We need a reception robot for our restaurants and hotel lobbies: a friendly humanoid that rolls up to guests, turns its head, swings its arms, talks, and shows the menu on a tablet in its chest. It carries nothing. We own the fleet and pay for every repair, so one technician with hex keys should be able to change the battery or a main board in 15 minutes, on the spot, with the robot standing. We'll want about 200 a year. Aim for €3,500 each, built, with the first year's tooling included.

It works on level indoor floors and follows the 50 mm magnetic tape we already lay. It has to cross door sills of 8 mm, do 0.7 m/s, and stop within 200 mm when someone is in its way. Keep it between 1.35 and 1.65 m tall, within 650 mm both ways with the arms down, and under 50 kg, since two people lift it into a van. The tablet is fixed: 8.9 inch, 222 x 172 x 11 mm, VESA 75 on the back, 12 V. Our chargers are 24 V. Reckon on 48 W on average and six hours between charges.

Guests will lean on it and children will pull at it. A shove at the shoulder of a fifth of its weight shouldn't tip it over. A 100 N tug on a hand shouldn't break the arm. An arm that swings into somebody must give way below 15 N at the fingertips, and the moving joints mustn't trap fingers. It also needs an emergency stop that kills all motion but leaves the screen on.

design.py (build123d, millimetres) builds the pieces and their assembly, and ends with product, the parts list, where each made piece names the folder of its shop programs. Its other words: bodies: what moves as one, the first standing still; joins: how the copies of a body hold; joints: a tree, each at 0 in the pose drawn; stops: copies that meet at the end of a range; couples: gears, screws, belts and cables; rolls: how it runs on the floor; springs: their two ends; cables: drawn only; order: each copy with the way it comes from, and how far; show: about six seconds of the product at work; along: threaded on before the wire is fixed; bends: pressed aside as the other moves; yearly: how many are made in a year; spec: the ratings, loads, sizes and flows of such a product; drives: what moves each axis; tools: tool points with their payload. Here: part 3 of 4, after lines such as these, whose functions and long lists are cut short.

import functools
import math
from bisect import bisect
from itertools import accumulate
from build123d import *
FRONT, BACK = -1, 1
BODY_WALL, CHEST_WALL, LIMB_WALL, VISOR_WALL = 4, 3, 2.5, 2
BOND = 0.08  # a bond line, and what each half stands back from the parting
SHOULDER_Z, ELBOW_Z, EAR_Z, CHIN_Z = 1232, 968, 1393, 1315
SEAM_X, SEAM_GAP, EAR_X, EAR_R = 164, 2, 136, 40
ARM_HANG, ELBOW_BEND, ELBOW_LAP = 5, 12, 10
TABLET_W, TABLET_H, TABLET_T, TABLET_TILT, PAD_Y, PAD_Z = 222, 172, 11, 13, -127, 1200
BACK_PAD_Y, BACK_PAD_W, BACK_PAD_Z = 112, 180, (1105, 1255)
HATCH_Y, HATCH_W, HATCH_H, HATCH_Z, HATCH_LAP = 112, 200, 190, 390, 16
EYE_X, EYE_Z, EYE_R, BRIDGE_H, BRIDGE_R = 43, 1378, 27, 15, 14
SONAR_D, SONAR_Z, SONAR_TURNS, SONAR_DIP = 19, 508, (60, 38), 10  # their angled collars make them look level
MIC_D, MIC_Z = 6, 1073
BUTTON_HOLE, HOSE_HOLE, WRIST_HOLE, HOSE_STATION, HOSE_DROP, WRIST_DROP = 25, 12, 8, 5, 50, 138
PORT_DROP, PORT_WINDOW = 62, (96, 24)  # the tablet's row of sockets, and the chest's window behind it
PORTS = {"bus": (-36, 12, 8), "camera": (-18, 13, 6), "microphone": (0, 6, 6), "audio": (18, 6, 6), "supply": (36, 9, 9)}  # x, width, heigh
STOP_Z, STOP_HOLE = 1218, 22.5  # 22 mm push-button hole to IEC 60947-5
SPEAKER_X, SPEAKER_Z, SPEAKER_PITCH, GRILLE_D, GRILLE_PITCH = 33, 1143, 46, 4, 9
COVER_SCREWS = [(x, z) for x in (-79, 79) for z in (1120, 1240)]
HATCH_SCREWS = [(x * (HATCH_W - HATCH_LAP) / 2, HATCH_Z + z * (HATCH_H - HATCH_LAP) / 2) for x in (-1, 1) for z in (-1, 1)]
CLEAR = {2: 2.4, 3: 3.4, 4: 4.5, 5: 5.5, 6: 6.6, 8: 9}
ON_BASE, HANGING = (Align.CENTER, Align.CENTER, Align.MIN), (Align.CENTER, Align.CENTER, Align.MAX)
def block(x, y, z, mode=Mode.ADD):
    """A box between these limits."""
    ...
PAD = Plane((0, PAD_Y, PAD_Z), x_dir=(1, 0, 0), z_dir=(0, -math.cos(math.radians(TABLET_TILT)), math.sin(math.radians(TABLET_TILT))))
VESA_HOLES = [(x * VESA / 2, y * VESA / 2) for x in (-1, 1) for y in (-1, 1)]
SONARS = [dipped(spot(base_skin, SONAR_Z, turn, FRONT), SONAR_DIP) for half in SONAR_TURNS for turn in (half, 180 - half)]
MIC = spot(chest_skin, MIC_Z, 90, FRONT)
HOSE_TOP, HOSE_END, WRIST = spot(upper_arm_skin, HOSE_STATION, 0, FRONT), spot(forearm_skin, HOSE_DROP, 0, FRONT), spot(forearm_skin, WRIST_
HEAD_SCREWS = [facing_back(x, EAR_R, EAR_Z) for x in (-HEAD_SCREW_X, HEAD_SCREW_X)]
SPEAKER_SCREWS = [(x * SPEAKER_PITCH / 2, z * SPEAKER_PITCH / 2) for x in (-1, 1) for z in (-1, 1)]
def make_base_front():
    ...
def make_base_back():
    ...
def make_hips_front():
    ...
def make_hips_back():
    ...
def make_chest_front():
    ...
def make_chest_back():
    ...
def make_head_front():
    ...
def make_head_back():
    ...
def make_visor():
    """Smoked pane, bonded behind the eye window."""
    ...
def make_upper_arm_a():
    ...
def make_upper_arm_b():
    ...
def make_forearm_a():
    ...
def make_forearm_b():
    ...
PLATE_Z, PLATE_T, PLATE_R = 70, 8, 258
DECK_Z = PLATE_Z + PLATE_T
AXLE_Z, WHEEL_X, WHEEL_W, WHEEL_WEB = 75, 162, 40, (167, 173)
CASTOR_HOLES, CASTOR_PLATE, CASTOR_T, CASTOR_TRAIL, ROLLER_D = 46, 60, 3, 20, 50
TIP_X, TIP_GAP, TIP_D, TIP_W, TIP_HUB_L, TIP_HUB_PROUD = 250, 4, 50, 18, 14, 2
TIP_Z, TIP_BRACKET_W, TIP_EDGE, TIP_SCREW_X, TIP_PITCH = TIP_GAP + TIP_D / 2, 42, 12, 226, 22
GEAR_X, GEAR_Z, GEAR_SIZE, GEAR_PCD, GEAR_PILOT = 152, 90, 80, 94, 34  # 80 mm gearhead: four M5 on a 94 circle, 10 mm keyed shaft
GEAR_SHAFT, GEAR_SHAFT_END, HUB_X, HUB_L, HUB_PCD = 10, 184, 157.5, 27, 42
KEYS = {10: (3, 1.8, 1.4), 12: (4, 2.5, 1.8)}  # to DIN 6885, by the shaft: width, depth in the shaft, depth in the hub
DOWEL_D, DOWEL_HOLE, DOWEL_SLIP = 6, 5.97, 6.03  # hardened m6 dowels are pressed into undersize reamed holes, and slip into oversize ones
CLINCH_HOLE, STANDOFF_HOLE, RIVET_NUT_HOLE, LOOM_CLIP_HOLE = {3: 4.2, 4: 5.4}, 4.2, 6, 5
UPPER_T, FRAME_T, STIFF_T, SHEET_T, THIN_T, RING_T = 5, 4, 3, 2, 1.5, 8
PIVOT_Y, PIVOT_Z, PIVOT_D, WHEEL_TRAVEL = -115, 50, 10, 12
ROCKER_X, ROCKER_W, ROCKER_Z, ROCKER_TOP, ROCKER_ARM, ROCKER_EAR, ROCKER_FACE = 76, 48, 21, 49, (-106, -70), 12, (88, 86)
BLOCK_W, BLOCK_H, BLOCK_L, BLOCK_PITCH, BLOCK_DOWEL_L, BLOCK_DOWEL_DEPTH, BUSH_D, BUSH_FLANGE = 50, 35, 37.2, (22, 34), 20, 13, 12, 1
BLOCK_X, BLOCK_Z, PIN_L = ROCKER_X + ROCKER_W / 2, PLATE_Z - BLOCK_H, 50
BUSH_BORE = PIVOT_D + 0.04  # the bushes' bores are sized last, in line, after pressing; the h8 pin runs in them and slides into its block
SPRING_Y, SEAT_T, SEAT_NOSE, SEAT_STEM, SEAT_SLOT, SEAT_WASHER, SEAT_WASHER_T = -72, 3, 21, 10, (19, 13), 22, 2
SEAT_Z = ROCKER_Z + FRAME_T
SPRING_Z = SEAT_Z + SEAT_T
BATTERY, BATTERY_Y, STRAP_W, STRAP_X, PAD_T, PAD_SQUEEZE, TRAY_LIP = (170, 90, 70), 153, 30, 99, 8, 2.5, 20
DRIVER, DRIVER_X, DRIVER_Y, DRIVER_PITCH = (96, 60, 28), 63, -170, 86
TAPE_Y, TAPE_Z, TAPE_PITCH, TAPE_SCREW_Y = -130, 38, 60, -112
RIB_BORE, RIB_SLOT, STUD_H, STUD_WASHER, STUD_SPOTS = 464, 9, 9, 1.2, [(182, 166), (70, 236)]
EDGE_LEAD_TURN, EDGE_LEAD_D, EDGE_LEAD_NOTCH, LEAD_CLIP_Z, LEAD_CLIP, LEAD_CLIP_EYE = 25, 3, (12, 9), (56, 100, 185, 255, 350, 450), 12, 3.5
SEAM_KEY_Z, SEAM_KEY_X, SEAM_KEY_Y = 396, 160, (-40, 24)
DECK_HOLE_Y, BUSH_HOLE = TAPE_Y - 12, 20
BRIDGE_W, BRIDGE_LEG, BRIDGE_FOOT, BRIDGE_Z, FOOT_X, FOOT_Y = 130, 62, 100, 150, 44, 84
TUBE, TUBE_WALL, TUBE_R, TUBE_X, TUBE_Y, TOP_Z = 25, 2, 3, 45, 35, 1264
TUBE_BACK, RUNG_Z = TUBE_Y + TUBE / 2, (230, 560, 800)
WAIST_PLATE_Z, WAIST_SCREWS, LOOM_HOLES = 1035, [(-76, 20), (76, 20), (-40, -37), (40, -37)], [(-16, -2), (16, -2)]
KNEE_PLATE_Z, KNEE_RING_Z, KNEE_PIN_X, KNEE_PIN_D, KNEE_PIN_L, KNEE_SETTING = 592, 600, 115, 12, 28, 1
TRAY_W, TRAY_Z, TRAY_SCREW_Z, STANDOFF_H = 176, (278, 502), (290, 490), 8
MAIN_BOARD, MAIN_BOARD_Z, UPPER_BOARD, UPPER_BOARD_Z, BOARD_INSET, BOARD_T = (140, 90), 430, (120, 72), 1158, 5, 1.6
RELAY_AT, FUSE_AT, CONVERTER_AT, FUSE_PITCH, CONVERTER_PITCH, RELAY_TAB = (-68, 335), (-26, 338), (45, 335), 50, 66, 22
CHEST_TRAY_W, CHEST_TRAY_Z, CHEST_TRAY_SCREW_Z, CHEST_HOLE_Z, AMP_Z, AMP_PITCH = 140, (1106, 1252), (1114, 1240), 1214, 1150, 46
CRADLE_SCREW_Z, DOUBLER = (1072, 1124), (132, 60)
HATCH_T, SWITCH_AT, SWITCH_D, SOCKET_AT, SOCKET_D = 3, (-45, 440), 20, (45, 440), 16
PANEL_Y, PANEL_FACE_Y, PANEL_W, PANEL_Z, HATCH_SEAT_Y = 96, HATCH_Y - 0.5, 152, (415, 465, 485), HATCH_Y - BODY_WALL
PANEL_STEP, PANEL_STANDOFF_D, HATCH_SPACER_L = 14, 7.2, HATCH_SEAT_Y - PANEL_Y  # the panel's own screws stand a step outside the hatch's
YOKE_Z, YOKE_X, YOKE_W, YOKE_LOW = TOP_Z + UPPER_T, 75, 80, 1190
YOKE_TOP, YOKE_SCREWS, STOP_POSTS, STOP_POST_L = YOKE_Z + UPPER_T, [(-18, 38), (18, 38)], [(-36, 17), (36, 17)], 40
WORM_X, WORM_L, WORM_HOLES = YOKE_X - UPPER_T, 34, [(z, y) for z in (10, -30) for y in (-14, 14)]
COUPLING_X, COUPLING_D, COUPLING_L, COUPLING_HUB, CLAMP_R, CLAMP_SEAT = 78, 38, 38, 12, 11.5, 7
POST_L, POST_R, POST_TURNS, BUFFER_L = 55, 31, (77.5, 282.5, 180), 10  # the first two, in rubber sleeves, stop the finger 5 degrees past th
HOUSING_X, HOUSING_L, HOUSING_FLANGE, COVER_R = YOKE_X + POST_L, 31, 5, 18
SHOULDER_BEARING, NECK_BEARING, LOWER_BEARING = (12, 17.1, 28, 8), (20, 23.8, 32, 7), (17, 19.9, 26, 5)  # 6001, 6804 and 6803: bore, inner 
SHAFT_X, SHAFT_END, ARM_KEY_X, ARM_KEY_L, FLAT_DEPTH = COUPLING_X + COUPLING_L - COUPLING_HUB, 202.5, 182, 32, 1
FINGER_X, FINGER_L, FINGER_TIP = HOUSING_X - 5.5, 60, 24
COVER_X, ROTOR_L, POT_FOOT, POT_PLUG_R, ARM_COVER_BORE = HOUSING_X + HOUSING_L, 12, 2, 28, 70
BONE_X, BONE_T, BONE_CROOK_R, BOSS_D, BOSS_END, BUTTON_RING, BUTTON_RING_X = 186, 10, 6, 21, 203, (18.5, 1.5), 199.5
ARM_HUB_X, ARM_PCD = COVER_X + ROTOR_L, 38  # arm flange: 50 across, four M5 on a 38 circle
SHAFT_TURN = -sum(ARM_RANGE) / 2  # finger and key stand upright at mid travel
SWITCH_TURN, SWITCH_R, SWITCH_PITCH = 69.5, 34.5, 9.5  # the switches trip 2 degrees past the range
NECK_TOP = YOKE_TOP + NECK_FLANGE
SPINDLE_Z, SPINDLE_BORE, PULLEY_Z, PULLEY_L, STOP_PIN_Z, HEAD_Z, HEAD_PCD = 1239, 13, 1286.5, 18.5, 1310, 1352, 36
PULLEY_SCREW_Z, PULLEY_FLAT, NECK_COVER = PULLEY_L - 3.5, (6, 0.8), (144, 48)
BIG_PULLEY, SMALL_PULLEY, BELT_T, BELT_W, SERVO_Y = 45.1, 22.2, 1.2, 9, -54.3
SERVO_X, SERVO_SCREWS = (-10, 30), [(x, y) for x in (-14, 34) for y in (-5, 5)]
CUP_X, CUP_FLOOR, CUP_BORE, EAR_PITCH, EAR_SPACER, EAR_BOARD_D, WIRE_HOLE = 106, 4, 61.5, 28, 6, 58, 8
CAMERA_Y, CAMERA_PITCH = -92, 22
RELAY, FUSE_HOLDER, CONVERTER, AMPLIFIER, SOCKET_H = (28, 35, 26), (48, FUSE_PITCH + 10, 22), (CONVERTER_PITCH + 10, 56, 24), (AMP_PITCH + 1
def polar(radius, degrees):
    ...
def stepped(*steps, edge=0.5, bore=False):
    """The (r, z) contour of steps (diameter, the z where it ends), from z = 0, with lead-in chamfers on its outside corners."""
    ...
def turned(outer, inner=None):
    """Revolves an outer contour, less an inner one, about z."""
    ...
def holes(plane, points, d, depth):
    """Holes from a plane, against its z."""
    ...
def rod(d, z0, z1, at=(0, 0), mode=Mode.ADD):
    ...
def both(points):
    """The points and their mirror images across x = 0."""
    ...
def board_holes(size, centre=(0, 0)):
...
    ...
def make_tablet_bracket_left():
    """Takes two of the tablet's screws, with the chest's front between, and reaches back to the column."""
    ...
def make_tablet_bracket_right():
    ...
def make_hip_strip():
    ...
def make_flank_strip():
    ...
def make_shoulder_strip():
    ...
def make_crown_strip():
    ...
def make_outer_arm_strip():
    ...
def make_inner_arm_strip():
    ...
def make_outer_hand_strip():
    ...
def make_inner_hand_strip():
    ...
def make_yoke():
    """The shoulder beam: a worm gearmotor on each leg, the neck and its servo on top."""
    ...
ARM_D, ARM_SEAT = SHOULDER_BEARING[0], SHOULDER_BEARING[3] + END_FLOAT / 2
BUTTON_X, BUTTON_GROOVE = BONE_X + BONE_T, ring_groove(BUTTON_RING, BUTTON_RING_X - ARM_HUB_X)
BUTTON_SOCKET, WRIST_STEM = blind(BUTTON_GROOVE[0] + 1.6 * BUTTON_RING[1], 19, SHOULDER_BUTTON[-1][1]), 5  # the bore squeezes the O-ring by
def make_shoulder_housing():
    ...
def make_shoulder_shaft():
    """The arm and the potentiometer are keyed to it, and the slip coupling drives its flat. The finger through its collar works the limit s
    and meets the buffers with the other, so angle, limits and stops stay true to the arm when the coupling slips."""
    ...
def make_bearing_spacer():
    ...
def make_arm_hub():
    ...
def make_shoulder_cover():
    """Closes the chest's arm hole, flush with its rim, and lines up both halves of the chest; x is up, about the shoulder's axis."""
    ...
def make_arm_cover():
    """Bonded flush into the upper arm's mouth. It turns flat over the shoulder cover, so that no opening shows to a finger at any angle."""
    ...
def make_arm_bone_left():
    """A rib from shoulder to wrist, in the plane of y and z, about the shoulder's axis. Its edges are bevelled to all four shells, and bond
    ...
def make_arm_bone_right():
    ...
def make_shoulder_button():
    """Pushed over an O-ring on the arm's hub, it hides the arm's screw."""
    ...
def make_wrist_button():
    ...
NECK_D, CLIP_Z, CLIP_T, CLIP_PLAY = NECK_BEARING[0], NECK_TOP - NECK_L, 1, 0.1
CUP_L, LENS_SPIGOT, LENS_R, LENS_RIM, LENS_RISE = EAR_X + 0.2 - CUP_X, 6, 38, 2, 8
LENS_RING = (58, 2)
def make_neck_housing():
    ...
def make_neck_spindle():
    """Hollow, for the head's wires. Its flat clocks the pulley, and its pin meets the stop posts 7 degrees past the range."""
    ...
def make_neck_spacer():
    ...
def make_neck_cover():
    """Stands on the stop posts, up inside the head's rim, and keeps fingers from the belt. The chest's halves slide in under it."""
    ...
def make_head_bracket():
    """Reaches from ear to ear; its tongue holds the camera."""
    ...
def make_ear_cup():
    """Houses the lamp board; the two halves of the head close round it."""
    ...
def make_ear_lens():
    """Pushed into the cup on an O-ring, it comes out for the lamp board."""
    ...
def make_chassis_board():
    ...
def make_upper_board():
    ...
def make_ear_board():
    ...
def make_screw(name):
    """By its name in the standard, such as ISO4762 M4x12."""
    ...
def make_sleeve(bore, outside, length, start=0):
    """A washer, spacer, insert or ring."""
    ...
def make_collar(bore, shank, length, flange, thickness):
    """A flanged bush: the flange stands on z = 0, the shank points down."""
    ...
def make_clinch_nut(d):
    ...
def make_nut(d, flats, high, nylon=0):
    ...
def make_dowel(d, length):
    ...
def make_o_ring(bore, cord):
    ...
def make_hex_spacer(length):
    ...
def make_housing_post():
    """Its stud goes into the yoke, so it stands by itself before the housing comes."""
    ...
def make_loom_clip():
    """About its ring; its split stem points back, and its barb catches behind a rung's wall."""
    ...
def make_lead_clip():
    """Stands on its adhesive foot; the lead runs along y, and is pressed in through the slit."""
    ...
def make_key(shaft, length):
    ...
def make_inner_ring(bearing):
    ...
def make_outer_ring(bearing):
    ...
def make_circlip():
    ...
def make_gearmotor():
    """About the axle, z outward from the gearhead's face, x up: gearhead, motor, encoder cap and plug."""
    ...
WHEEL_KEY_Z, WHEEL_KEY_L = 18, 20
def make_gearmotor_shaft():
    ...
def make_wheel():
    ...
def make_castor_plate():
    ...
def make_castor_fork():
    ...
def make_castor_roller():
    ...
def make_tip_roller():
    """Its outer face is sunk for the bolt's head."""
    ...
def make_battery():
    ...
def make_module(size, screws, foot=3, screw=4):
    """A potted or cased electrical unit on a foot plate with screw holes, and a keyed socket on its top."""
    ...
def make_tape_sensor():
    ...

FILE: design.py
def make_sonar():
    """Its collar lies on the shell at a slant; its socket is in its back."""
    with BuildPart() as sonar:
        turned([(11.5, -3), (11.5, 2.4), (10.5, 3.6), (8, 3.6), (7.5, 3)], [(0, -3), (0, 3)])
        with Locations(Rot(-SONAR_DIP, 0, 0)):
            Box(30, 30, 8, align=HANGING, mode=Mode.SUBTRACT)
        turned([(SONAR_D / 2 - 1, -20), (SONAR_D / 2 - 0.05, -19), (SONAR_D / 2 - 0.05, 2)])
        block((-5, 5), (-2.5, 2.5), (-20, -15), Mode.SUBTRACT)
    return sonar.part

def make_panel_part(d, length, face, high, knob=0, barrel=0):
    """A switch or socket that goes through a panel from outside and takes a nut."""
    with BuildPart() as part:
        turned([(d / 2 - 2, -length), (d / 2 - 2, -12), (d / 2, -12), (d / 2, 0), (face / 2, 0), (face / 2, high - 1), (face / 2 - 1, high)])
        if knob:
            block((-2.5, 2.5), (-face / 2 + 2, face / 2 - 2), (high, high + knob))
        else:  # takes the plug's coupling ring
            rod(d, high, high + barrel)
            rod(d - 4, 0, high + barrel, mode=Mode.SUBTRACT)
    return part.part


def make_stop_button():
    with BuildPart() as button:
        turned([(11, -14), (11, 0), (15, 0), (15, 8), (10, 8), (10, 14), (20, 16), (20, 23), (15, 27), (6, 29)])
    return button.part


def make_stop_contacts():
    with BuildPart() as contacts:
        rod(30, 0, 12)
        block((-15, 15), (-18, 18), (12, 38))
        block((-7, 7), (-24, 24), (24, 34))  # sockets
        rod(22, 0, 12, mode=Mode.SUBTRACT)
    return contacts.part


def make_speaker():
    with BuildPart() as speaker:
        with BuildSketch():
            RectangleRounded(57, 57, 6)
        extrude(amount=5)
        turned([(26, 5), (16, 15), (16, 24)], [(0, 5), (0, 24)])
        block((-5, 5), (-24, 24), (16, 23))  # sockets
        Cone(23, 9, 8, align=ON_BASE, mode=Mode.SUBTRACT)
        holes(Plane.XY.offset(5), SPEAKER_SCREWS, 3, 5)
    return speaker.part


SCREEN, SCREEN_RISE = (192, 120), 5


def make_tablet():
    with BuildPart() as tablet:
        with BuildSketch():
            RectangleRounded(TABLET_W, TABLET_H, 11)
        extrude(amount=TABLET_T)
        fillet(tablet.edges().group_by(Axis.Z)[-1], 2.5)
        with Locations((0, SCREEN_RISE, TABLET_T)):
            Box(SCREEN[0] + 2.4, SCREEN[1] + 2.4, 1.5, align=HANGING, mode=Mode.SUBTRACT)
        holes(Plane.YX, VESA_HOLES, 4, 7)
        for x, width, height in PORTS.values():
            with Locations((x, -PORT_DROP)):
                Box(width, height, 7, align=ON_BASE, mode=Mode.SUBTRACT)
    return tablet.part


def make_screen():
    with BuildPart() as screen:
        with Locations((0, SCREEN_RISE, TABLET_T - 1.5)):
            Box(*SCREEN, 1.2, align=ON_BASE)
    return screen.part


def make_worm_gearmotor():
    """About its output, z outward from its face, x up; the motor hangs under the gearbox."""
    with BuildPart() as motor:
        block((-40, 18), (-20, 20), (-WORM_L, -1.5))
        fillet(motor.edges().filter_by(Axis.Z), 4)
        for at in WORM_HOLES:
            rod(9, -2, 0, at)
        with Locations((-68.5, 0, -WORM_L / 2)):
            Cylinder(15.5, 57, rotation=(0, 90, 0))
        block((-103, -97), (-5, 5), (-WORM_L / 2 - 4, -WORM_L / 2 + 4))  # socket
        rod(12, -2, 2)
        rod(8.1, 4 - WORM_L, 2, mode=Mode.SUBTRACT)
        holes(Plane.XY, WORM_HOLES, 4, 8)
    return motor.part


def make_worm_shaft():
    with BuildPart() as shaft:
        turned([(3.99, 4.1 - WORM_L), (3.99, 19.5), (3.5, 20)])
        block((4 - FLAT_DEPTH, 5), (-4, 4), (6, 20), Mode.SUBTRACT)
    return shaft.part


CLAMPS = (COUPLING_HUB / 2 - 1, COUPLING_L - COUPLING_HUB / 2 + 1)


def make_slip_coupling():
    """A friction torque limiter and an Oldham coupling between two slit hubs with D-bores; its inside is left undrawn."""
    r, hub = COUPLING_D / 2, COUPLING_HUB
    with BuildPart() as coupling:
        turned(stepped((COUPLING_D, hub - 2), (COUPLING_D - 4, hub), (COUPLING_D, COUPLING_L - hub), (COUPLING_D - 4, COUPLING_L - hub + 2), (COUPLING_D, COUPLING_L)))
        for d, start in ((8, 0), (ARM_D, COUPLING_L - hub - 1)):
            with BuildSketch(Plane.XY.offset(start)):
                Circle(d / 2)
                with Locations((d / 2 - FLAT_DEPTH + 0.01, 0)):
                    Rectangle(d, d, align=(Align.MIN, Align.CENTER), mode=Mode.SUBTRACT)
            extrude(amount=hub + 1, mode=Mode.SUBTRACT)
        for z in CLAMPS:
            block((0, r), (-0.75, 0.75), (z - hub / 2, z + hub / 2), Mode.SUBTRACT)
            for y, d, depth in ((r, 7.5, r - CLAMP_SEAT), (CLAMP_SEAT, CLEAR[4], CLAMP_SEAT), (0, 4, r)):
                holes(rear(y), [(-CLAMP_R, z)], d, depth)
    return coupling.part


def make_potentiometer():
    """On a round foot with three screw holes; its tail carries a socket, which points back through the shoulder cover."""
    with BuildPart() as pot:
        rod(2 * COVER_R + 8, 0, POT_FOOT)
        rod(30, 0, 8)
        block((-POT_PLUG_R - 4, 0), (-6, 6), (0, 8))
        block((-POT_PLUG_R - 3, -POT_PLUG_R + 3), (-4.5, 4.5), (-6, 0))
        rod(20.1, 0, 8, mode=Mode.SUBTRACT)
        holes(Plane.XY.offset(POT_FOOT), COVER_HOLES, CLEAR[3], POT_FOOT)
    return pot.part


def make_potentiometer_rotor():
    """Keyed, and clamped between the bearing's inner ring and the arm's hub."""
    with BuildPart() as rotor:
        turned(stepped((17, 1), (20, ROTOR_L), edge=0.2), stepped((ARM_D, ROTOR_L), edge=0.3, bore=True))
        keyway(ARM_D, ROTOR_L)
    return rotor.part


SWITCH_T = 6.4
LEVER_ROOT = (-7.5, 1), (7.5, 8), (1 - SWITCH_T, -1)


def make_limit_switch():
    """About the middle between its holes, hanging from z = 0; its lever lies toward -x, in one of two seats."""
    with BuildPart() as switch:
        block((-7.5, 2.5), (-10, 10), (-SWITCH_T, 0))
        block((2.5, 6.5), (-5, 5), (1 - SWITCH_T, -1))  # socket
        for way in (-1, 1):
            block(LEVER_ROOT[0], [way * y for y in LEVER_ROOT[1]], LEVER_ROOT[2], Mode.SUBTRACT)
        holes(Plane.XY, [(0, y * SWITCH_PITCH / 2) for y in (-1, 1)], CLEAR[2], SWITCH_T)
    return switch.part


def make_limit_lever():
    """The switch's arched leaf, free at one end. It trips when the shaft's finger has pressed it in by a millimetre, and goes half a millimetre further."""
    with BuildPart() as lever:
        with BuildSketch(Plane.XY.offset(-1)):
            with BuildLine():
                for half, crown in ((8, -12), (7.5, -11.7)):
                    ThreePointArc((-7.5, -half), (crown, 0), (-7.5, half))
                for way in (-1, 1):
                    Line((-7.5, way * 7.5), (-7.5, way * 8))
            make_face()
        extrude(amount=SWITCH_T - 2, dir=(0, 0, -1))
        block((-9.2, 0), (-9, 0), (-SWITCH_T, 0), Mode.SUBTRACT)
        block(*LEVER_ROOT)
    return lever.part


def make_servo():
    """About its output; its lugs stand on z = 0."""
    with BuildPart() as servo:
        block(SERVO_X, (-10, 10), (-27, 10))
        fillet(servo.edges().filter_by(Axis.Z), 1.5)
        block((SERVO_X[0] - 7.5, SERVO_X[1] + 7.5), (-9, 9), (0, 2.5))
        rod(13, 10, 12)
        rod(6.1, 4, 12, mode=Mode.SUBTRACT)
        holes(Plane.XY.offset(2.5), SERVO_SCREWS, 4.5, 2.5)
    return servo.part


SPLINE_TOP = 15.5


def make_servo_spline():
    with BuildPart() as output:
        rod(6, 4.1, SPLINE_TOP)
        holes(Plane.XY.offset(SPLINE_TOP), [(0, 0)], 3, 7)
    return output.part


def pulley(d):
    turned([(d / 2 + 2, 0), (d / 2 + 2, 1), (d / 2, 1), (d / 2, BELT_W + 1.5), (d / 2 + 2, BELT_W + 1.5), (d / 2 + 2, BELT_W + 2.5)])


def make_neck_pulley():
    with BuildPart() as part:
        pulley(BIG_PULLEY)
        rod(32, 0, PULLEY_L)
        rod(NECK_D + 0.03, 0, PULLEY_L, mode=Mode.SUBTRACT)
        holes(Plane.YZ.offset(16), [(0, PULLEY_SCREW_Z)], 4, 8)
    return part.part


def make_servo_pulley():
    with BuildPart() as part:
        pulley(SMALL_PULLEY)
        seat = YOKE_TOP + SPLINE_TOP - PULLEY_Z
        rod(6, 0, seat, mode=Mode.SUBTRACT)
        rod(CLEAR[3], seat, seat + 3, mode=Mode.SUBTRACT)
        rod(8, seat + 3, BELT_W + 2.5, mode=Mode.SUBTRACT)
    return part.part


def make_belt():
    lean = math.degrees(math.asin((BIG_PULLEY - SMALL_PULLEY) / (2 * -SERVO_Y)))
    with BuildPart() as belt:
        for grow, mode in ((BELT_T, Mode.ADD), (0, Mode.SUBTRACT)):
            with BuildSketch() as loop:
                with BuildLine():
                    big = [polar(BIG_PULLEY / 2 + grow, turn) for turn in (-lean, 90, 180 + lean)]
                    small = [(x, y + SERVO_Y) for x, y in [polar(SMALL_PULLEY / 2 + grow, turn) for turn in (-lean, -90, 180 + lean)]]
                    ThreePointArc(big), ThreePointArc(small), Line(big[0], small[0]), Line(big[2], small[2])
                make_face()
            extrude(loop.sketch, BELT_W, dir=(0, 0, 1), mode=mode)
    return belt.part


def make_camera():
    with BuildPart() as camera:
        Box(32, 32, 8, align=ON_BASE)
        turned([(9, 8), (9, 14), (7, 14), (7, 25), (5, 25), (4, 24)], [(0, 8), (0, 24)])
        block((-4, 4), (-2, 2), (-STIFF_T - 2, 0))  # socket
        holes(Plane.YX, [(0, x * CAMERA_PITCH / 2) for x in (-1, 1)], 3, 6)
    return camera.part


# ---------------------------------------------------------------- where the copies go; left before right
SIDES = (1, -1)
HERE, TURNED_ROUND = [Location()], Rot(0, 0, 180)


def on(plane, points=((0, 0),), lift=0, flip=False):
    """Places on a plane or location, with z along its z, or against it."""
    base = plane.location if isinstance(plane, Plane) else plane
    return [base * Pos(x, y, lift) * Rot(180 * flip, 0, 0) for x, y in points]


def level(z, points=((0, 0),), flip=False):
    return on(Plane.XY, points, z, flip)


def outward(z, x, points=((0, 0),), flip=False, turn=0):
    """Places on both sides, on a level axis at height z and x from the middle: z outward, x up, turned about the robot's +x."""
    return [at for side in SIDES for at in on(Plane((0, 0, z), x_dir=(0, 0, 1), z_dir=(side, 0, 0)).location * Rot(0, 0, side * turn), points, x, flip)]


def axle(x, points=((0, 0),), flip=False):
    return outward(AXLE_Z, x, points, flip)


def shoulder(x, points=((0, 0),), flip=False, turn=0):
    return outward(SHOULDER_Z, x, points, flip, turn)


def radial(places, height, start):
    """Places across each axis, start from it, with z along the place's x."""
    return [at * Pos(start, 0, height) * Rot(0, 90, 0) for at in places]


UPPER_ARM = Pos(0, 0, SHOULDER_Z) * Rot(ARM_HANG, 0, 0) * Pos(0, 0, -SHOULDER_Z)
FOREARM = UPPER_ARM * Pos(0, 0, ELBOW_Z) * Rot(-ELBOW_BEND, 0, 0)
SHAFTS = shoulder(0, turn=SHAFT_TURN)


def on_arms(limb, plane, lift):
    return [limb * turn * plane.offset(lift).location for turn in (Location(), TURNED_ROUND)]


PLACES = {
    **dict.fromkeys(["Base front", "Base back", "Hips front", "Hips back", "Chest front", "Chest back", "Head front", "Head back", "Visor", "Chassis plate", "Rocker left",
                     "Rocker right", "Sensor bracket", "Skirt rib front", "Skirt rib back", "Skirt edging front", "Skirt edging back", "Ankle boss left", "Ankle boss right", "Hatch",
                     "Switch panel", "Bridge", "Knee plate", "Waist plate", "Top plate", "Knee ring", "Waist ring", "Board tray", "Chest tray", "Stop doubler", "Tablet bracket left",
                     "Tablet bracket right", "Yoke", "Head bracket", "Crown strip"], HERE),
    **dict.fromkeys(["Hip strip", "Flank strip", "Shoulder strip"], [Location(), TURNED_ROUND]),
    # chassis
    **dict.fromkeys(["Castor plate", "Castor fork", "Castor roller"], level(0, CASTORS)), "Castor screw": level(PLATE_Z - CASTOR_T, CASTOR_SCREWS, True),
    "Tip bracket": [Location(), TURNED_ROUND], "Tip bracket screw": level(PLATE_Z - FRAME_T, TIP_SCREWS, True),
    **dict.fromkeys(["Tip roller", "Tip roller hub"], outward(TIP_Z, TIP_X)), "Tip bolt": outward(TIP_Z, TIP_X + TIP_HUB_L), "Tip nut": outward(TIP_Z, TIP_X - FRAME_T, flip=True),
    "Pivot block": level(BLOCK_Z, BLOCKS), "Pivot block dowel": level(PLATE_Z - BLOCK_DOWEL_DEPTH, BLOCK_DOWELS),
    "Pivot block screw": level(DECK_Z, BLOCK_SCREWS),
    "Pivot pin": [Pos(0, PIVOT_Y, 0) * at for at in outward(PIVOT_Z, BLOCK_X - PIN_L / 2)],
    "Pivot set screw": level(PIVOT_Z - PIVOT_D / 2 - 8, BLOCKS, True),
    "Pivot bush": [Pos(0, PIVOT_Y, 0) * at for pair in zip(outward(PIVOT_Z, ROCKER_X + FRAME_T), outward(PIVOT_Z, ROCKER_X + ROCKER_W - FRAME_T, flip=True)) for at in pair],
    "Gearmotor": axle(GEAR_X), "Gearmotor shaft": axle(GEAR_X), "Gearmotor screw": axle(GEAR_X + FRAME_T, GEAR_SCREWS),
    "Wheel key": axle(GEAR_X + WHEEL_KEY_Z, [(GEAR_SHAFT / 2 - KEYS[GEAR_SHAFT][1], 0)]), "Wheel hub": axle(HUB_X), "Hub washer": axle(HUB_X + HUB_L), "Hub screw": axle(HUB_X + HUB_L + 2),
    "Wheel": axle(WHEEL_X), "Wheel screw": axle(WHEEL_WEB[1], HUB_SCREWS),
    "Spring bolt": level(ROCKER_Z, SPRINGS, True), "Spring seat": level(SEAT_Z, SPRINGS), "Rocker spring": level(SPRING_Z, SPRINGS),
    "Droop washer": level(SEAT_Z + SEAT_L, SPRINGS), "Droop screw": level(SEAT_Z + SEAT_L + SEAT_WASHER_T, SPRINGS),
    "Battery tray": level(DECK_Z, [(0, BATTERY_Y)]), "Battery pad": level(DECK_Z + THIN_T, [(0, BATTERY_Y)]), "Battery": level(BATTERY_Z, [(0, BATTERY_Y)]),
    "Battery strap": level(DECK_Z + THIN_T, [(0, BATTERY_Y)]), "Strap screw": level(DECK_Z + 2 * THIN_T, STRAP_SCREWS),
    "Wheel driver": level(DECK_Z, both([(DRIVER_X, DRIVER_Y)])), "Driver screw": level(DECK_Z + 3, DRIVER_SCREWS),
    "Tape sensor": on(rear(TAPE_Y), [(0, TAPE_Z)]), "Tape sensor screw": on(rear(TAPE_Y + SHEET_T), both([(TAPE_PITCH / 2, TAPE_Z)])),
    "Sensor bracket screw": level(PLATE_Z - SHEET_T, TAPE_SCREWS, True),
    "Cable bush": level(DECK_Z, [(0, DECK_HOLE_Y)]) + level(WAIST_RING_Z, LOOM_HOLES) + on(rear(TUBE_BACK + THIN_T), [(0, CHEST_HOLE_Z)]),
    # base shell
    "Stud spacer": level(DECK_Z, STUDS), "Stud washer": level(DECK_Z + STUD_H, STUDS), "Stud screw": level(DECK_Z + STUD_H + STUD_WASHER, STUDS),
    "Skirt washer": level(DECK_Z + RING_T, LOCK_SCREWS), "Skirt screw": level(DECK_Z + RING_T + STUD_WASHER, LOCK_SCREWS),
    "Seam key": [Pos(0, 0, SEAM_KEY_Z + RING_T / 2) * Rot(0, turn, 0) for turn in (0, 180)],
    "Sonar": [plane.offset(BOND).location for plane in SONARS], "Lead clip": [at for z in LEAD_CLIP_Z for at in on(lead_way(z, 3 * BOND), flip=True)],
    "Hatch post": on(rear(TUBE_BACK + SHEET_T), HATCH_POST_SPOTS), "Hatch post screw": on(rear(TUBE_BACK), HATCH_POST_SPOTS, flip=True),
    "Panel standoff": on(rear(PANEL_Y), UPPER_HATCH_SCREWS), "Panel screw": on(rear(PANEL_Y + SHEET_T), PANEL_SCREWS), "Hatch spacer": on(rear(PANEL_Y), LOWER_HATCH_SCREWS), "Hatch screw": on(rear(HATCH_Y + HATCH_T), HATCH_SCREWS),
    "Main switch": on(rear(PANEL_FACE_Y), [SWITCH_AT]), "Switch nut": on(rear(PANEL_FACE_Y - SHEET_T), [SWITCH_AT], flip=True),
    "Charging socket": on(rear(PANEL_FACE_Y), [SOCKET_AT]), "Socket nut": on(rear(PANEL_FACE_Y - SHEET_T), [SOCKET_AT], flip=True),
    # column
    "Column tube": level(BRIDGE_Z, both([(TUBE_X, TUBE_Y)])), "Column gusset": level(0, both([(TUBE_X + (TUBE + STIFF_T) / 2, 0)])),
    "Rung": [Pos(-RUNG_L / 2, TUBE_Y, z) * Rot(0, 90, 0) for z in RUNG_Z],
    "Rivet nut": on(rear(TUBE_BACK), TRAY_SCREWS + CHEST_TRAY_SCREWS) + [Pos(0, TUBE_Y, 0) * at for z in CRADLE_SCREW_Z for at in outward(z, TUBE_X + TUBE / 2)],
    "Loom clip": [at for z in RUNG_Z[1:] for at in level(z, LOOM_HOLES)],
    "Foot screw": level(DECK_Z + FRAME_T, FOOT_SCREWS), "Foot nut": level(PLATE_Z, FOOT_SCREWS, True),
    "Knee pin": level(KNEE_PLATE_Z + FRAME_T, KNEE_PINS), "Knee washer": level(KNEE_PLATE_Z, KNEE_PINS, True), "Knee screw": level(KNEE_PLATE_Z - STUD_WASHER, KNEE_PINS, True),
    "Waist screw": level(WAIST_RING_Z + RING_T + 1, WAIST_SCREWS), "Waist washer": level(WAIST_RING_Z + RING_T, WAIST_SCREWS),
    "Tray screw": on(rear(TUBE_BACK + SHEET_T), TRAY_SCREWS) + on(rear(TUBE_BACK + THIN_T), CHEST_TRAY_SCREWS),
    "Standoff": on(rear(TUBE_BACK), board_holes(MAIN_BOARD, (0, MAIN_BOARD_Z)) + board_holes(UPPER_BOARD, (0, UPPER_BOARD_Z))),
    "Board screw": on(rear(TUBE_BACK + STANDOFF_H + BOARD_T), board_holes(MAIN_BOARD, (0, MAIN_BOARD_Z)) + board_holes(UPPER_BOARD, (0, UPPER_BOARD_Z))),
    "Chassis board": on(rear(TUBE_BACK + STANDOFF_H), [(0, MAIN_BOARD_Z)]), "Upper board": on(rear(TUBE_BACK + STANDOFF_H), [(0, UPPER_BOARD_Z)]),
    "Motor relay": on(rear(TUBE_BACK + SHEET_T), [RELAY_AT]), "Fuse holder": on(rear(TUBE_BACK + SHEET_T), [FUSE_AT]),
    "Converter": on(rear(TUBE_BACK + SHEET_T), [CONVERTER_AT]), "Module screw": on(rear(TUBE_BACK + SHEET_T + 3), MODULE_SCREWS),
    "Module nut": on(rear(TUBE_BACK), MODULE_SCREWS, flip=True), "Amplifier nut": on(rear(TUBE_BACK + THIN_T), AMP_SCREWS),
    "Amplifier": on(rear(TUBE_BACK), [(0, AMP_Z)], flip=True), "Amplifier screw": on(rear(TUBE_BACK - 3), AMP_SCREWS, flip=True),
    # chest
    "Tablet": on(PAD), "Screen": on(PAD), "Tablet screw": on(PAD, VESA_HOLES, -CHEST_WALL - SHEET_T, True),
    "Bracket screw": [Pos(0, TUBE_Y, 0) * at for z in CRADLE_SCREW_Z for at in outward(z, TUBE_X + TUBE / 2 + SHEET_T)],
    "Microphone": on(MIC, lift=-8.3),
    "Stop button": on(rear(BACK_PAD_Y), [(0, STOP_Z)]), "Stop contacts": on(rear(DOUBLER_Y), [(0, STOP_Z)], flip=True),
    "Speaker": on(rear(COVER_Y), both([(SPEAKER_X, SPEAKER_Z)]), flip=True),
    "Speaker screw": on(rear(BACK_PAD_Y), both([(SPEAKER_X + x, SPEAKER_Z + z) for x, z in SPEAKER_SCREWS])),
    "Cover nut": on(rear(COVER_Y - THIN_T), COVER_SCREWS, flip=True), "Cover screw": on(rear(BACK_PAD_Y), COVER_SCREWS),
    # shoulders and arms
    "Yoke screw": level(YOKE_TOP, YOKE_SCREWS), "Stop post": level(YOKE_TOP, STOP_POSTS), "Neck cover": level(YOKE_TOP + STOP_POST_L),
    "Stop post screw": level(YOKE_TOP + STOP_POST_L + SHEET_T, STOP_POSTS),
    "Worm gearmotor": shoulder(WORM_X), "Worm shaft": shoulder(WORM_X, turn=SHAFT_TURN), "Worm screw": shoulder(YOKE_X, WORM_HOLES),
    "Slip coupling": shoulder(COUPLING_X, turn=SHAFT_TURN),
    "Coupling screw": [place for at in shoulder(COUPLING_X, turn=SHAFT_TURN) for place in on(at * rear(CLAMP_SEAT).location, [(-CLAMP_R, z) for z in CLAMPS])],
    "Shoulder shaft": shoulder(SHAFT_X, turn=SHAFT_TURN), "Finger": radial(SHAFTS, FINGER_X, -FINGER_TIP),
    "Housing post": shoulder(YOKE_X, POSTS), "Housing screw": shoulder(HOUSING_X + HOUSING_FLANGE, POSTS), "Shoulder housing": shoulder(HOUSING_X),
    **dict.fromkeys(["Shoulder bearing outer", "Shoulder bearing inner"], [at for pair in zip(shoulder(HOUSING_X), shoulder(COVER_X - SHOULDER_BEARING[3])) for at in pair]),
    "Bearing spacer": shoulder(HOUSING_X + SHOULDER_BEARING[3]),
    "Limit switch": [at * limit for at in shoulder(HOUSING_X) for limit in LIMITS],
    "Limit lever": [at * limit for at in shoulder(HOUSING_X) for limit in (LIMITS[0] * Pos(0, 0, -SWITCH_T) * Rot(180, 0, 0), LIMITS[1])],  # the free ends face the finger
    "Limit switch screw": shoulder(HOUSING_X - SWITCH_T, LIMIT_SCREWS, True),
    "Buffer": shoulder(FINGER_X - BUFFER_L / 2, POSTS[:2]),
    "Shoulder cover": shoulder(COVER_X), "Potentiometer": shoulder(SEAM_X), "Potentiometer rotor": shoulder(COVER_X, turn=SHAFT_TURN),
    "Shoulder cover screw": shoulder(SEAM_X + POT_FOOT, COVER_HOLES), "Arm cover": shoulder(SEAM_X + SEAM_GAP, turn=ARM_HANG),
    "Arm key": shoulder(ARM_KEY_X, [(ARM_D / 2 - KEYS[ARM_D][1], 0)], turn=SHAFT_TURN), "Arm hub": shoulder(ARM_HUB_X, turn=SHAFT_TURN),
    "Bone washer": shoulder(BONE_X + BONE_T, ARM_SCREWS, turn=SHAFT_TURN), "Bone screw": shoulder(BONE_X + BONE_T + 1, ARM_SCREWS, turn=SHAFT_TURN),
    "Arm washer": shoulder(BOSS_END), "Arm screw": shoulder(BOSS_END + 2),
    "Button ring": shoulder(BUTTON_RING_X), "Shoulder button": shoulder(BUTTON_X),
    **{name: [UPPER_ARM * Pos(side * (BONE_X + BONE_T / 2), 0, SHOULDER_Z)] for name, side in zip(("Arm bone left", "Arm bone right"), SIDES)},
    **dict.fromkeys(["Upper arm A", "Upper arm B", "Outer arm strip", "Inner arm strip"], [UPPER_ARM, UPPER_ARM * TURNED_ROUND]),
    **dict.fromkeys(["Forearm A", "Forearm B", "Outer hand strip", "Inner hand strip"], [FOREARM, FOREARM * TURNED_ROUND]),
    "Hose ferrule": [at for pair in zip(on_arms(UPPER_ARM, HOSE_TOP, 0.3), on_arms(FOREARM, HOSE_END, 0.3)) for at in pair],
    "Wrist button": on_arms(FOREARM, WRIST, 0.3 - WRIST_STEM),
    # neck and head
    "Neck housing": level(CLIP_Z), "Neck screw": level(NECK_TOP, NECK_SCREWS),
    **dict.fromkeys(["Neck bearing outer", "Neck bearing inner"], level(NECK_TOP - NECK_BEARING[3])), **dict.fromkeys(["Lower bearing outer", "Lower bearing inner"], level(CLIP_Z)),
    "Neck spindle": level(SPINDLE_Z), "Circlip": level(CLIP_Z - CLIP_PLAY - CLIP_T), "Neck spacer": level(NECK_TOP), "Neck pulley": level(PULLEY_Z),
    "Pulley set screw": radial(HERE, PULLEY_Z + PULLEY_SCREW_Z, NECK_D / 2 - PULLEY_FLAT[1] + 6), "Stop pin": on(rear(7), [(0, STOP_PIN_Z)]),
    "Servo": level(YOKE_TOP, [(0, SERVO_Y)]), "Servo spline": level(YOKE_TOP, [(0, SERVO_Y)]),
    **{name: level(YOKE_TOP + z, [(x, SERVO_Y + y) for x, y in SERVO_SCREWS]) for name, z in (("Servo washer", 2.5), ("Servo screw", 3))},
    "Servo pulley": level(PULLEY_Z, [(0, SERVO_Y)]), "Servo pulley screw": level(YOKE_TOP + SPLINE_TOP + 3, [(0, SERVO_Y)]), "Belt": level(PULLEY_Z + 1.25),
    "Head bracket screw": level(HEAD_Z + STIFF_T, HEAD_BRACKET_SCREWS), "Spindle bush": level(HEAD_Z + STIFF_T), "Ear nut": outward(EAR_Z, CUP_X - STIFF_T, EAR_SCREWS, True),
    "Ear bush": outward(EAR_Z, CUP_X - STIFF_T, flip=True), "Camera": on(rear(CAMERA_Y), [(0, EYE_Z)], flip=True), "Camera screw": on(rear(CAMERA_Y + STIFF_T), both([(CAMERA_PITCH / 2, EYE_Z)])),
    "Ear cup": outward(EAR_Z, CUP_X), "Ear spacer": outward(EAR_Z, CUP_X + CUP_FLOOR, EAR_SCREWS), "Ear board": outward(EAR_Z, CUP_X + CUP_FLOOR + EAR_SPACER),
    "Ear screw": outward(EAR_Z, CUP_X + CUP_FLOOR + EAR_SPACER + BOARD_T, EAR_SCREWS), "Ear lens": outward(EAR_Z, CUP_X + CUP_L - LENS_SPIGOT),
    "Lens ring": outward(EAR_Z, CUP_X + CUP_L - LENS_SPIGOT / 2),
    "Head screw": [plane.location for plane in HEAD_SCREWS],
}

# The screws of castors, drives, shoulders and neck carry a dry locking patch
SCREWS = {
    "Castor screw": "ISO7380 M6x10", "Pivot block screw": "ISO4762 M6x20", "Pivot set screw": "ISO4026 M5x8", "Gearmotor screw": "ISO7380 M5x12", "Hub screw": "ISO4762 M4x12",
    "Wheel screw": "ISO4762 M5x12", "Spring bolt": "ISO7380 M6x16", "Strap screw": "ISO4762 M5x10", "Driver screw": "ISO4762 M4x8", "Tape sensor screw": "ISO4762 M4x8",
    "Sensor bracket screw": "ISO4762 M4x8", "Skirt screw": "ISO7380 M5x16", "Hatch screw": "ISO7380 M4x12", "Panel screw": "ISO7380 M4x10", "Foot screw": "ISO4762 M8x25", "Waist screw": "ISO4762 M5x14",
    "Tray screw": "ISO7380 M4x10", "Board screw": "ISO7380 M3x6", "Module screw": "ISO4762 M4x8", "Amplifier screw": "ISO4762 M3x8", "Tablet screw": "ISO4762 M4x10",
    "Bracket screw": "ISO4762 M4x10", "Speaker screw": "ISO7380 M3x8", "Cover screw": "ISO7380 M4x8", "Yoke screw": "ISO4762 M5x10", "Worm screw": "ISO7380 M4x12",
    "Coupling screw": "ISO4762 M4x16", "Droop screw": "ISO7380 M5x12", "Knee screw": "ISO4762 M5x14", "Housing screw": "ISO4762 M5x12", "Limit switch screw": "ISO7045 M2x10",
    "Shoulder cover screw": "ISO7380 M3x10", "Bone screw": "ISO4762 M5x20", "Arm screw": "ISO4762 M5x12", "Neck screw": "ISO4762 M4x10", "Pulley set screw": "ISO4026 M4x6",
    "Servo screw": "ISO7380 M3x8", "Servo pulley screw": "ISO7380 M3x8", "Head bracket screw": "ISO4762 M4x8", "Camera screw": "ISO4762 M3x8", "Ear screw": "ISO7045 M3x16",
    "Head screw": "TAPPING 2.9x9.5", "Stud screw": "ISO7380 M5x16", "Hatch post screw": "ISO4762 M4x10", "Stop post screw": "ISO4762 M5x55",
    "Tip bracket screw": "ISO7380 M6x10", "Tip bolt": "ISO7380 M8x30",
}


def placed(name, piece=None):
    piece = piece or make_screw(SCREWS[name])
    return [place * piece for place in PLACES[name]]


if __name__ == "__main__":
    assembly = Compound(children=[
        *placed("Base front", make_base_front()),  # Base front
        *placed("Base back", make_base_back()),  # Base back
        *placed("Hips front", make_hips_front()),  # Hips front
        *placed("Hips back", make_hips_back()),  # Hips back
        *placed("Chest front", make_chest_front()),  # Chest front
        *placed("Chest back", make_chest_back()),  # Chest back
        *placed("Head front", make_head_front()),  # Head front
        *placed("Head back", make_head_back()),  # Head back
        *placed("Visor", make_visor()),  # Visor
        *placed("Hip strip", make_hip_strip()),  # Hip strip
        *placed("Flank strip", make_flank_strip()),  # Flank strip
        *placed("Shoulder strip", make_shoulder_strip()),  # Shoulder strip
        *placed("Crown strip", make_crown_strip()),  # Crown strip
        *placed("Outer arm strip", make_outer_arm_strip()),  # Outer arm strip
        *placed("Inner arm strip", make_inner_arm_strip()),  # Inner arm strip
        *placed("Outer hand strip", make_outer_hand_strip()),  # Outer hand strip
        *placed("Inner hand strip", make_inner_hand_strip()),  # Inner hand strip
        *placed("Chassis plate", make_chassis_plate()),  # Chassis plate
        *placed("Rocker left", make_rocker_left()),  # Rocker left
        *placed("Rocker right", make_rocker_right()),  # Rocker right
        *placed("Sensor bracket", make_sensor_bracket()),  # Sensor bracket
        *placed("Skirt rib front", make_skirt_rib_front()),  # Skirt rib front
        *placed("Skirt rib back", make_skirt_rib_back()),  # Skirt rib back
        *placed("Skirt edging front", make_skirt_edging(FRONT)),  # Skirt edging front
        *placed("Skirt edging back", make_skirt_edging(BACK)),  # Skirt edging back
        *placed("Ankle boss left", ankle_boss()),  # Ankle boss left
        *placed("Ankle boss right", make_ankle_boss_right()),  # Ankle boss right
        *placed("Hatch", make_hatch()),  # Hatch
        *placed("Switch panel", make_switch_panel()),  # Switch panel
        *placed("Bridge", make_bridge()),  # Bridge
        *placed("Knee plate", make_knee_plate()),  # Knee plate
        *placed("Knee ring", make_knee_ring()),  # Knee ring
        *placed("Knee pin", make_knee_pin()),  # Knee pin
        *placed("Knee washer", make_sleeve(5.3, 15, STUD_WASHER)),  # Knee washer
        *placed("Knee screw"),  # Knee screw
        *placed("Waist plate", make_waist_plate()),  # Waist plate
        *placed("Top plate", make_top_plate()),  # Top plate
        *placed("Waist ring", make_waist_ring()),  # Waist ring
        *placed("Board tray", make_board_tray()),  # Board tray
        *placed("Chest tray", make_chest_tray()),  # Chest tray
        *placed("Stop doubler", make_stop_doubler()),  # Stop doubler
        *placed("Tablet bracket left", make_tablet_bracket_left()),  # Tablet bracket left
        *placed("Tablet bracket right", make_tablet_bracket_right()),  # Tablet bracket right
        *placed("Yoke", make_yoke()),  # Yoke
        *placed("Head bracket", make_head_bracket()),  # Head bracket
        *placed("Castor plate", make_castor_plate()),  # Castor plate
        *placed("Castor fork", make_castor_fork()),  # Castor fork
        *placed("Castor roller", make_castor_roller()),  # Castor roller
        *placed("Castor screw"),  # Castor screw
        *placed("Tip bracket", make_tip_bracket()),  # Tip bracket
        *placed("Tip bracket screw"),  # Tip bracket screw
        *placed("Tip roller", make_tip_roller()),  # Tip roller
        *placed("Tip roller hub", make_sleeve(8.1, 14, TIP_HUB_L)),  # Tip roller hub
        *placed("Tip bolt"),  # Tip bolt
        *placed("Tip nut", make_nut(8, 13, 6.8, 2.4)),  # Tip nut
        *placed("Pivot block", make_pivot_block()),  # Pivot block
        *placed("Pivot block dowel", make_dowel(DOWEL_D, BLOCK_DOWEL_L)),  # Pivot block dowel
        *placed("Pivot block screw"),  # Pivot block screw
        *placed("Pivot pin", make_dowel(PIVOT_D, PIN_L)),  # Pivot pin
        *placed("Pivot set screw"),  # Pivot set screw
        *placed("Pivot bush", make_collar(BUSH_BORE, BUSH_D + 0.03, 5, 17, BUSH_FLANGE)),  # Pivot bush
        *placed("Gearmotor", make_gearmotor()),  # Gearmotor
        *placed("Gearmotor shaft", make_gearmotor_shaft()),  # Gearmotor shaft
        *placed("Gearmotor screw"),  # Gearmotor screw
        *placed("Wheel key", make_key(GEAR_SHAFT, WHEEL_KEY_L)),  # Wheel key
        *placed("Wheel hub", make_wheel_hub()),  # Wheel hub
        *placed("Hub washer", make_sleeve(4.3, 18, 2)),  # Hub washer
        *placed("Hub screw"),  # Hub screw
        *placed("Wheel", make_wheel()),  # Wheel
        *placed("Wheel screw"),  # Wheel screw
        *placed("Spring bolt"),  # Spring bolt
        *placed("Rocker spring", make_rocker_spring()),  # Rocker spring
        *placed("Spring seat", make_spring_seat()),  # Spring seat
        *placed("Droop washer", make_sleeve(5.3, SEAT_WASHER, SEAT_WASHER_T)),  # Droop washer
        *placed("Droop screw"),  # Droop screw
        *placed("Battery tray", make_battery_tray()),  # Battery tray
        *placed("Battery pad", make_battery_pad()),  # Battery pad
        *placed("Battery", make_battery()),  # Battery
        *placed("Battery strap", make_battery_strap()),  # Battery strap
        *placed("Strap screw"),  # Strap screw
        *placed("Wheel driver", make_module(DRIVER, both([(DRIVER_PITCH / 2, 0)]))),  # Wheel driver
        *placed("Driver screw"),  # Driver screw
        *placed("Tape sensor", make_tape_sensor()),  # Tape sensor
        *placed("Tape sensor screw"),  # Tape sensor screw
        *placed("Sensor bracket screw"),  # Sensor bracket screw
        *placed("Cable bush", make_collar(16, BUSH_HOLE, 9, 24, 1.5)),  # Cable bush
        *placed("Stud spacer", make_sleeve(5.3, 8, STUD_H)),  # Stud spacer
        *placed("Stud washer", make_sleeve(5.3, 15, STUD_WASHER)),  # Stud washer
        *placed("Stud screw"),  # Stud screw
        *placed("Skirt washer", make_sleeve(5.3, 15, STUD_WASHER)),  # Skirt washer
        *placed("Skirt screw"),  # Skirt screw
        *placed("Seam key", make_seam_key()),  # Seam key
        *placed("Sonar", make_sonar()),  # Sonar
        *placed("Lead clip", make_lead_clip()),  # Lead clip
        *placed("Hatch post", make_hatch_post()),  # Hatch post
        *placed("Hatch post screw"),  # Hatch post screw
        *placed("Panel standoff", make_sleeve(4, PANEL_STANDOFF_D, HATCH_SPACER_L)),  # Panel standoff
        *placed("Panel screw"),  # Panel screw
        *placed("Hatch spacer", make_hex_spacer(HATCH_SPACER_L)),  # Hatch spacer
        *placed("Hatch screw"),  # Hatch screw
        *placed("Main switch", make_panel_part(SWITCH_D, 26, 26, 4, knob=12)),  # Main switch
        *placed("Switch nut", make_nut(SWITCH_D, 25, 4)),  # Switch nut
        *placed("Charging socket", make_panel_part(SOCKET_D, 18, 20, 3, barrel=8)),  # Charging socket
        *placed("Socket nut", make_nut(SOCKET_D, 20, 3)),  # Socket nut
        *placed("Column tube", make_column_tube()),  # Column tube
        *placed("Column gusset", make_column_gusset()),  # Column gusset
        *placed("Rung", make_rung()),  # Rung
        *placed("Rivet nut", make_sleeve(4, RIVET_NUT_HOLE, 10, -10)),  # Rivet nut
        *placed("Loom clip", make_loom_clip()),  # Loom clip
        *placed("Foot screw"),  # Foot screw
        *placed("Foot nut", make_nut(8, 13, 6.8, 2.4)),  # Foot nut
        *placed("Waist screw"),  # Waist screw
        *placed("Waist washer", make_sleeve(5.3, 10, 1)),  # Waist washer
        *placed("Tray screw"),  # Tray screw
        *placed("Standoff", make_sleeve(3, STANDOFF_HOLE, STANDOFF_H)),  # Standoff
        *placed("Board screw"),  # Board screw
        *placed("Chassis board", make_chassis_board()),  # Chassis board
        *placed("Upper board", make_upper_board()),  # Upper board
        *placed("Motor relay", make_module(RELAY, [(0, RELAY_TAB)])),  # Motor relay
        *placed("Fuse holder", make_module(FUSE_HOLDER, [(0, z * FUSE_PITCH / 2) for z in (-1, 1)])),  # Fuse holder
        *placed("Converter", make_module(CONVERTER, both([(CONVERTER_PITCH / 2, 0)]))),  # Converter
        *placed("Module screw"),  # Module screw
        *placed("Module nut", make_clinch_nut(4)),  # Module nut
        *placed("Amplifier nut", make_clinch_nut(3)),  # Amplifier nut
        *placed("Amplifier", make_module(AMPLIFIER, both([(AMP_PITCH / 2, 0)]), screw=3)),  # Amplifier
        *placed("Amplifier screw"),  # Amplifier screw
        *placed("Tablet", make_tablet()),  # Tablet
        *placed("Screen", make_screen()),  # Screen
        *placed("Tablet screw"),  # Tablet screw
        *placed("Bracket screw"),  # Bracket screw
        *placed("Microphone", make_dowel(MIC_D + 0.3, 8)),  # Microphone
        *placed("Stop button", make_stop_button()),  # Stop button
        *placed("Stop contacts", make_stop_contacts()),  # Stop contacts
        *placed("Speaker", make_speaker()),  # Speaker
        *placed("Speaker screw"),  # Speaker screw
        *placed("Cover nut", make_clinch_nut(4)),  # Cover nut
        *placed("Cover screw"),  # Cover screw
        *placed("Yoke screw"),  # Yoke screw
        *placed("Stop post", make_sleeve(5.3, 12, STOP_POST_L)),  # Stop post
        *placed("Neck cover", make_neck_cover()),  # Neck cover
        *placed("Stop post screw"),  # Stop post screw
        *placed("Worm gearmotor", make_worm_gearmotor()),  # Worm gearmotor
        *placed("Worm shaft", make_worm_shaft()),  # Worm shaft
        *placed("Worm screw"),  # Worm screw
        *placed("Potentiometer", make_potentiometer()),  # Potentiometer
        *placed("Potentiometer rotor", make_potentiometer_rotor()),  # Potentiometer rotor
        *placed("Slip coupling", make_slip_coupling()),  # Slip coupling
        *placed("Coupling screw"),  # Coupling screw
        *placed("Shoulder shaft", make_shoulder_shaft()),  # Shoulder shaft
        *placed("Finger", make_dowel(DOWEL_D, FINGER_L)),  # Finger
        *placed("Housing post", make_housing_post()),  # Housing post
        *placed("Housing screw"),  # Housing screw
        *placed("Shoulder housing", make_shoulder_housing()),  # Shoulder housing
        *placed("Shoulder bearing outer", make_outer_ring(SHOULDER_BEARING)),  # Shoulder bearing outer
        *placed("Shoulder bearing inner", make_inner_ring(SHOULDER_BEARING)),  # Shoulder bearing inner
        *placed("Bearing spacer", make_bearing_spacer()),  # Bearing spacer
        *placed("Limit switch", make_limit_switch()),  # Limit switch
        *placed("Limit lever", make_limit_lever()),  # Limit lever
        *placed("Limit switch screw"),  # Limit switch screw
        *placed("Buffer", make_sleeve(9.7, 13, BUFFER_L)),  # Buffer
        *placed("Shoulder cover", make_shoulder_cover()),  # Shoulder cover
        *placed("Shoulder cover screw"),  # Shoulder cover screw
        *placed("Arm key", make_key(ARM_D, ARM_KEY_L)),  # Arm key
        *placed("Arm cover", make_arm_cover()),  # Arm cover
        *placed("Arm hub", make_arm_hub()),  # Arm hub
        *placed("Bone washer", make_sleeve(5.3, 10, 1)),  # Bone washer
        *placed("Bone screw"),  # Bone screw
        *placed("Arm washer", make_sleeve(5.3, 18, 2)),  # Arm washer
        *placed("Arm screw"),  # Arm screw
        *placed("Button ring", make_o_ring(*BUTTON_RING)),  # Button ring
        *placed("Shoulder button", make_shoulder_button()),  # Shoulder button
        *placed("Arm bone left", make_arm_bone_left()),  # Arm bone left
        *placed("Arm bone right", make_arm_bone_right()),  # Arm bone right
        *placed("Upper arm A", make_upper_arm_a()),  # Upper arm A
        *placed("Upper arm B", make_upper_arm_b()),  # Upper arm B
        *placed("Forearm A", make_forearm_a()),  # Forearm A
        *placed("Forearm B", make_forearm_b()),  # Forearm B
        *placed("Hose ferrule", make_collar(9, HOSE_HOLE - 0.1, 5, 15, 4)),  # Hose ferrule
        *placed("Wrist button", make_wrist_button()),  # Wrist button
        *placed("Neck housing", make_neck_housing()),  # Neck housing
        *placed("Neck screw"),  # Neck screw
        *placed("Neck bearing outer", make_outer_ring(NECK_BEARING)),  # Neck bearing outer
        *placed("Neck bearing inner", make_inner_ring(NECK_BEARING)),  # Neck bearing inner
        *placed("Lower bearing outer", make_outer_ring(LOWER_BEARING)),  # Lower bearing outer
        *placed("Lower bearing inner", make_inner_ring(LOWER_BEARING)),  # Lower bearing inner
        *placed("Neck spindle", make_neck_spindle()),  # Neck spindle
        *placed("Circlip", make_circlip()),  # Circlip
        *placed("Neck spacer", make_neck_spacer()),  # Neck spacer
        *placed("Neck pulley", make_neck_pulley()),  # Neck pulley
        *placed("Pulley set screw"),  # Pulley set screw
        *placed("Stop pin", make_dowel(DOWEL_D, 36)),  # Stop pin
        *placed("Servo", make_servo()),  # Servo
        *placed("Servo spline", make_servo_spline()),  # Servo spline
        *placed("Servo washer", make_sleeve(3.2, 7, 0.5)),  # Servo washer
        *placed("Servo screw"),  # Servo screw
        *placed("Servo pulley", make_servo_pulley()),  # Servo pulley
        *placed("Servo pulley screw"),  # Servo pulley screw
        *placed("Belt", make_belt()),  # Belt
        *placed("Head bracket screw"),  # Head bracket screw
        *placed("Spindle bush", make_collar(SPINDLE_BORE - 2, SPINDLE_BORE + 0.3, 10, 20, 1.5)),  # Spindle bush
        *placed("Ear nut", make_clinch_nut(3)),  # Ear nut
        *placed("Ear bush", make_collar(WIRE_HOLE, WIRE_HOLE + 6.3, STIFF_T, 18, 1.5)),  # Ear bush
        *placed("Camera", make_camera()),  # Camera
        *placed("Camera screw"),  # Camera screw
        *placed("Ear cup", make_ear_cup()),  # Ear cup
        *placed("Ear spacer", make_sleeve(3.2, 6, EAR_SPACER)),  # Ear spacer
        *placed("Ear board", make_ear_board()),  # Ear board
        *placed("Ear screw"),  # Ear screw
        *placed("Ear lens", make_ear_lens()),  # Ear lens
        *placed("Lens ring", make_o_ring(*LENS_RING)),  # Lens ring
        *placed("Head screw"),  # Head screw
    ])


# ---------------------------------------------------------------- what each piece is
LEFT, RIGHT, HANDS = 0, 1, ("left", "right")
UP, DOWN, AHEAD, BEHIND = [0, 0, 1], [0, 0, -1], [0, -1, 0], [0, 1, 0]


def copies(*names, side=None):
    """The names of all copies of these pieces, or of those on one side."""
    counts = [(name, len(PLACES[name])) for name in names]
    return [f"{name}-{k + 1}" for name, count in counts for k in range(count) if side is None or 2 * k // count == side]


def listed(vector):
    return [round(v, 3) + 0 for v in vector]


def made(material, finish, *names):
    return {name: {"folder": name.lower().replace(" ", "_"), "material": material, "finish": finish} for name in names}


def bought(name, finish, material, grams, *threads, **more):
    return {"bought": name, "finish": finish, "material": material, "grams": grams, **({"threads": sum(threads, [])} if threads else {}), **more}


def thread(d, points, z0, z1, male=False, pitch=None):
    return [{"male": male, "d": d, "pitch": pitch or {3: 0.5, 4: 0.7, 5: 0.8}[d], "from": listed((x, y, z0)), "to": listed((x, y, z1))} for x, y in points]


AXIS = [(0, 0)]
GEARMOTOR = "geared brushless motor 24 V 60 W 3000 rpm, 30:1, 80 mm flange, with Hall sensors and encoder"
WORM_MOTOR = "worm geared DC motor 5840, self-locking, 24 V 1 A, 7 rpm, 6 N m, 8 mm D-shaft"
SERVO = "digital servo 40 x 20 in an aluminium case, with two ball bearings, 5 V 1.5 A, 270 degrees, 1.5 N m stall, with position feedback"
CASTOR = "swivel castor 50 mm, polyurethane, 60 x 60 plate"
TIP_ROLLER = "guide roller 50 x 18, polyurethane on a sealed ball bearing, for an 8 mm bolt, 60 kg"
TABLET = "8.9 inch touch-screen tablet computer 12 V 12 W, VESA 75, with rear sockets for supply, USB, RS-485 and sound"
LIMIT = "subminiature limit switch with leaf lever, 24 V 1 A"
POT = "hollow-shaft potentiometer 10k, 5 V, with a steel rotor for a keyed 12 mm shaft"
STOP = "latching emergency stop button 22 mm, two break contacts 24 V 3 A"

PIECES = {
    **made("ABS", "white paint", "Base front", "Base back", "Hips front", "Hips back", "Chest front", "Chest back", "Head front", "Head back", "Upper arm A", "Upper arm B",
           "Forearm A", "Forearm B", "Hatch", "Shoulder button", "Wrist button"),
    **made("ABS", "white plastic", "Skirt rib front", "Skirt rib back", "Seam key", "Stop doubler", "Knee ring", "Waist ring", "Arm bone left", "Arm bone right", "Shoulder cover",
           "Arm cover", "Ear cup", "Hip strip", "Flank strip", "Shoulder strip", "Crown strip", "Outer arm strip", "Inner arm strip", "Outer hand strip", "Inner hand strip"),
    **made("PA12", "white paint", "Ankle boss left", "Ankle boss right"),
    **made("acrylic", "#14110f plastic", "Visor"),
    **made("acrylic", "#8fd8ff plastic", "Ear lens"),
    **made("foam", "dark grey plastic", "Battery pad"),
    **made("mild steel S235", "dark grey paint", "Chassis plate", "Rocker left", "Rocker right", "Tip bracket", "Bridge", "Column tube", "Column gusset", "Rung", "Knee plate",
           "Waist plate", "Top plate", "Yoke"),
    **made("steel DC01", "zinc steel", "Battery tray", "Battery strap", "Switch panel", "Chest tray", "Tablet bracket left", "Tablet bracket right"),
    **made("aluminium 5052-H32", "white paint", "Neck cover"),
    **made("aluminium 5052-H32", "aluminium", "Board tray", "Sensor bracket", "Head bracket"),
    **made("aluminium 6061-T6", "aluminium", "Pivot block", "Wheel hub", "Spring seat", "Shoulder housing", "Bearing spacer", "Arm hub", "Neck housing", "Neck spindle", "Neck spacer",
           "Hatch post", "Knee pin"),
    **made("alloy steel 42CrMo4", "zinc steel", "Shoulder shaft"),
    **made("spring steel", "blackened steel", "Rocker spring"),
    **made("FR4", "green plastic", "Chassis board", "Upper board", "Ear board"),
    **{name: {"bought": size} for name, size in SCREWS.items()},
    **{name: {"bought": size} for name, size in {
        "Foot nut": "ISO7040 M8", "Tip nut": "ISO7040 M8", "Waist washer": "ISO7089 M5", "Bone washer": "ISO7089 M5",
        "Standoff": "STANDOFF M3x8", "Cover nut": "CLINCH M4", "Module nut": "CLINCH M4", "Amplifier nut": "CLINCH M3", "Ear nut": "CLINCH M3",
        "Servo washer": "ISO7089 M3", "Button ring": "ORING 18.5x1.5", "Lens ring": "ORING 58x2", "Shoulder bearing outer": "BEARING 6001",
        "Shoulder bearing inner": "BEARING 6001", "Neck bearing outer": "BEARING 6804", "Neck bearing inner": "BEARING 6804", "Lower bearing outer": "BEARING 6803",
        "Lower bearing inner": "BEARING 6803"}.items()},
    "Finger": bought("hardened dowel pin ISO 8734 6 m6 x 60", "steel", "steel", 13.3), "Stop pin": bought("hardened dowel pin ISO 8734 6 m6 x 36", "steel", "steel", 8),
    "Castor plate": bought(CASTOR, "zinc steel", "steel", 95), "Castor fork": bought(CASTOR, "zinc steel", "steel", 75), "Castor roller": bought(CASTOR, "grey plastic", "polyurethane", 45),
    "Tip roller": bought(TIP_ROLLER, "grey plastic", "polyurethane", 48), "Tip roller hub": bought(TIP_ROLLER, "steel", "steel", 11),
    "Pivot block dowel": bought("hardened dowel pin ISO 8734 6 m6 x 20", "steel", "steel", 4.4), "Pivot pin": bought("parallel pin ISO 2338 10 h8 x 50", "steel", "steel", 30.7),
    "Gearmotor": bought(GEARMOTOR, "black paint", "aluminium", 1750, thread(5, GEAR_SCREWS, 0, -10)),
    "Gearmotor shaft": bought(GEARMOTOR, "steel", "steel", 40, thread(4, AXIS, GEAR_SHAFT_END - GEAR_X, GEAR_SHAFT_END - GEAR_X - 12)),
    "Wheel": bought("drive wheel 150 x 40, solid rubber tyre on an aluminium rim", "black rubber", "aluminium", 620),
    "Wheel key": bought("parallel key DIN 6885 A 3x3x20", "steel", "steel", 1.4), "Arm key": bought("parallel key DIN 6885 A 4x4x32", "steel", "steel", 3.9),
    "Hub washer": bought("shaft end washer 4.3 x 18 x 2", "zinc steel", "steel", 3.8), "Arm washer": bought("shaft end washer 5.3 x 18 x 2", "zinc steel", "steel", 3.6),
    "Droop washer": bought("shaft end washer 5.3 x 22 x 2", "zinc steel", "steel", 5.6),
    "Pivot bush": bought("flanged sintered bronze bush 10 x 12 x 6", "bronze", "sintered bronze", 2.5),
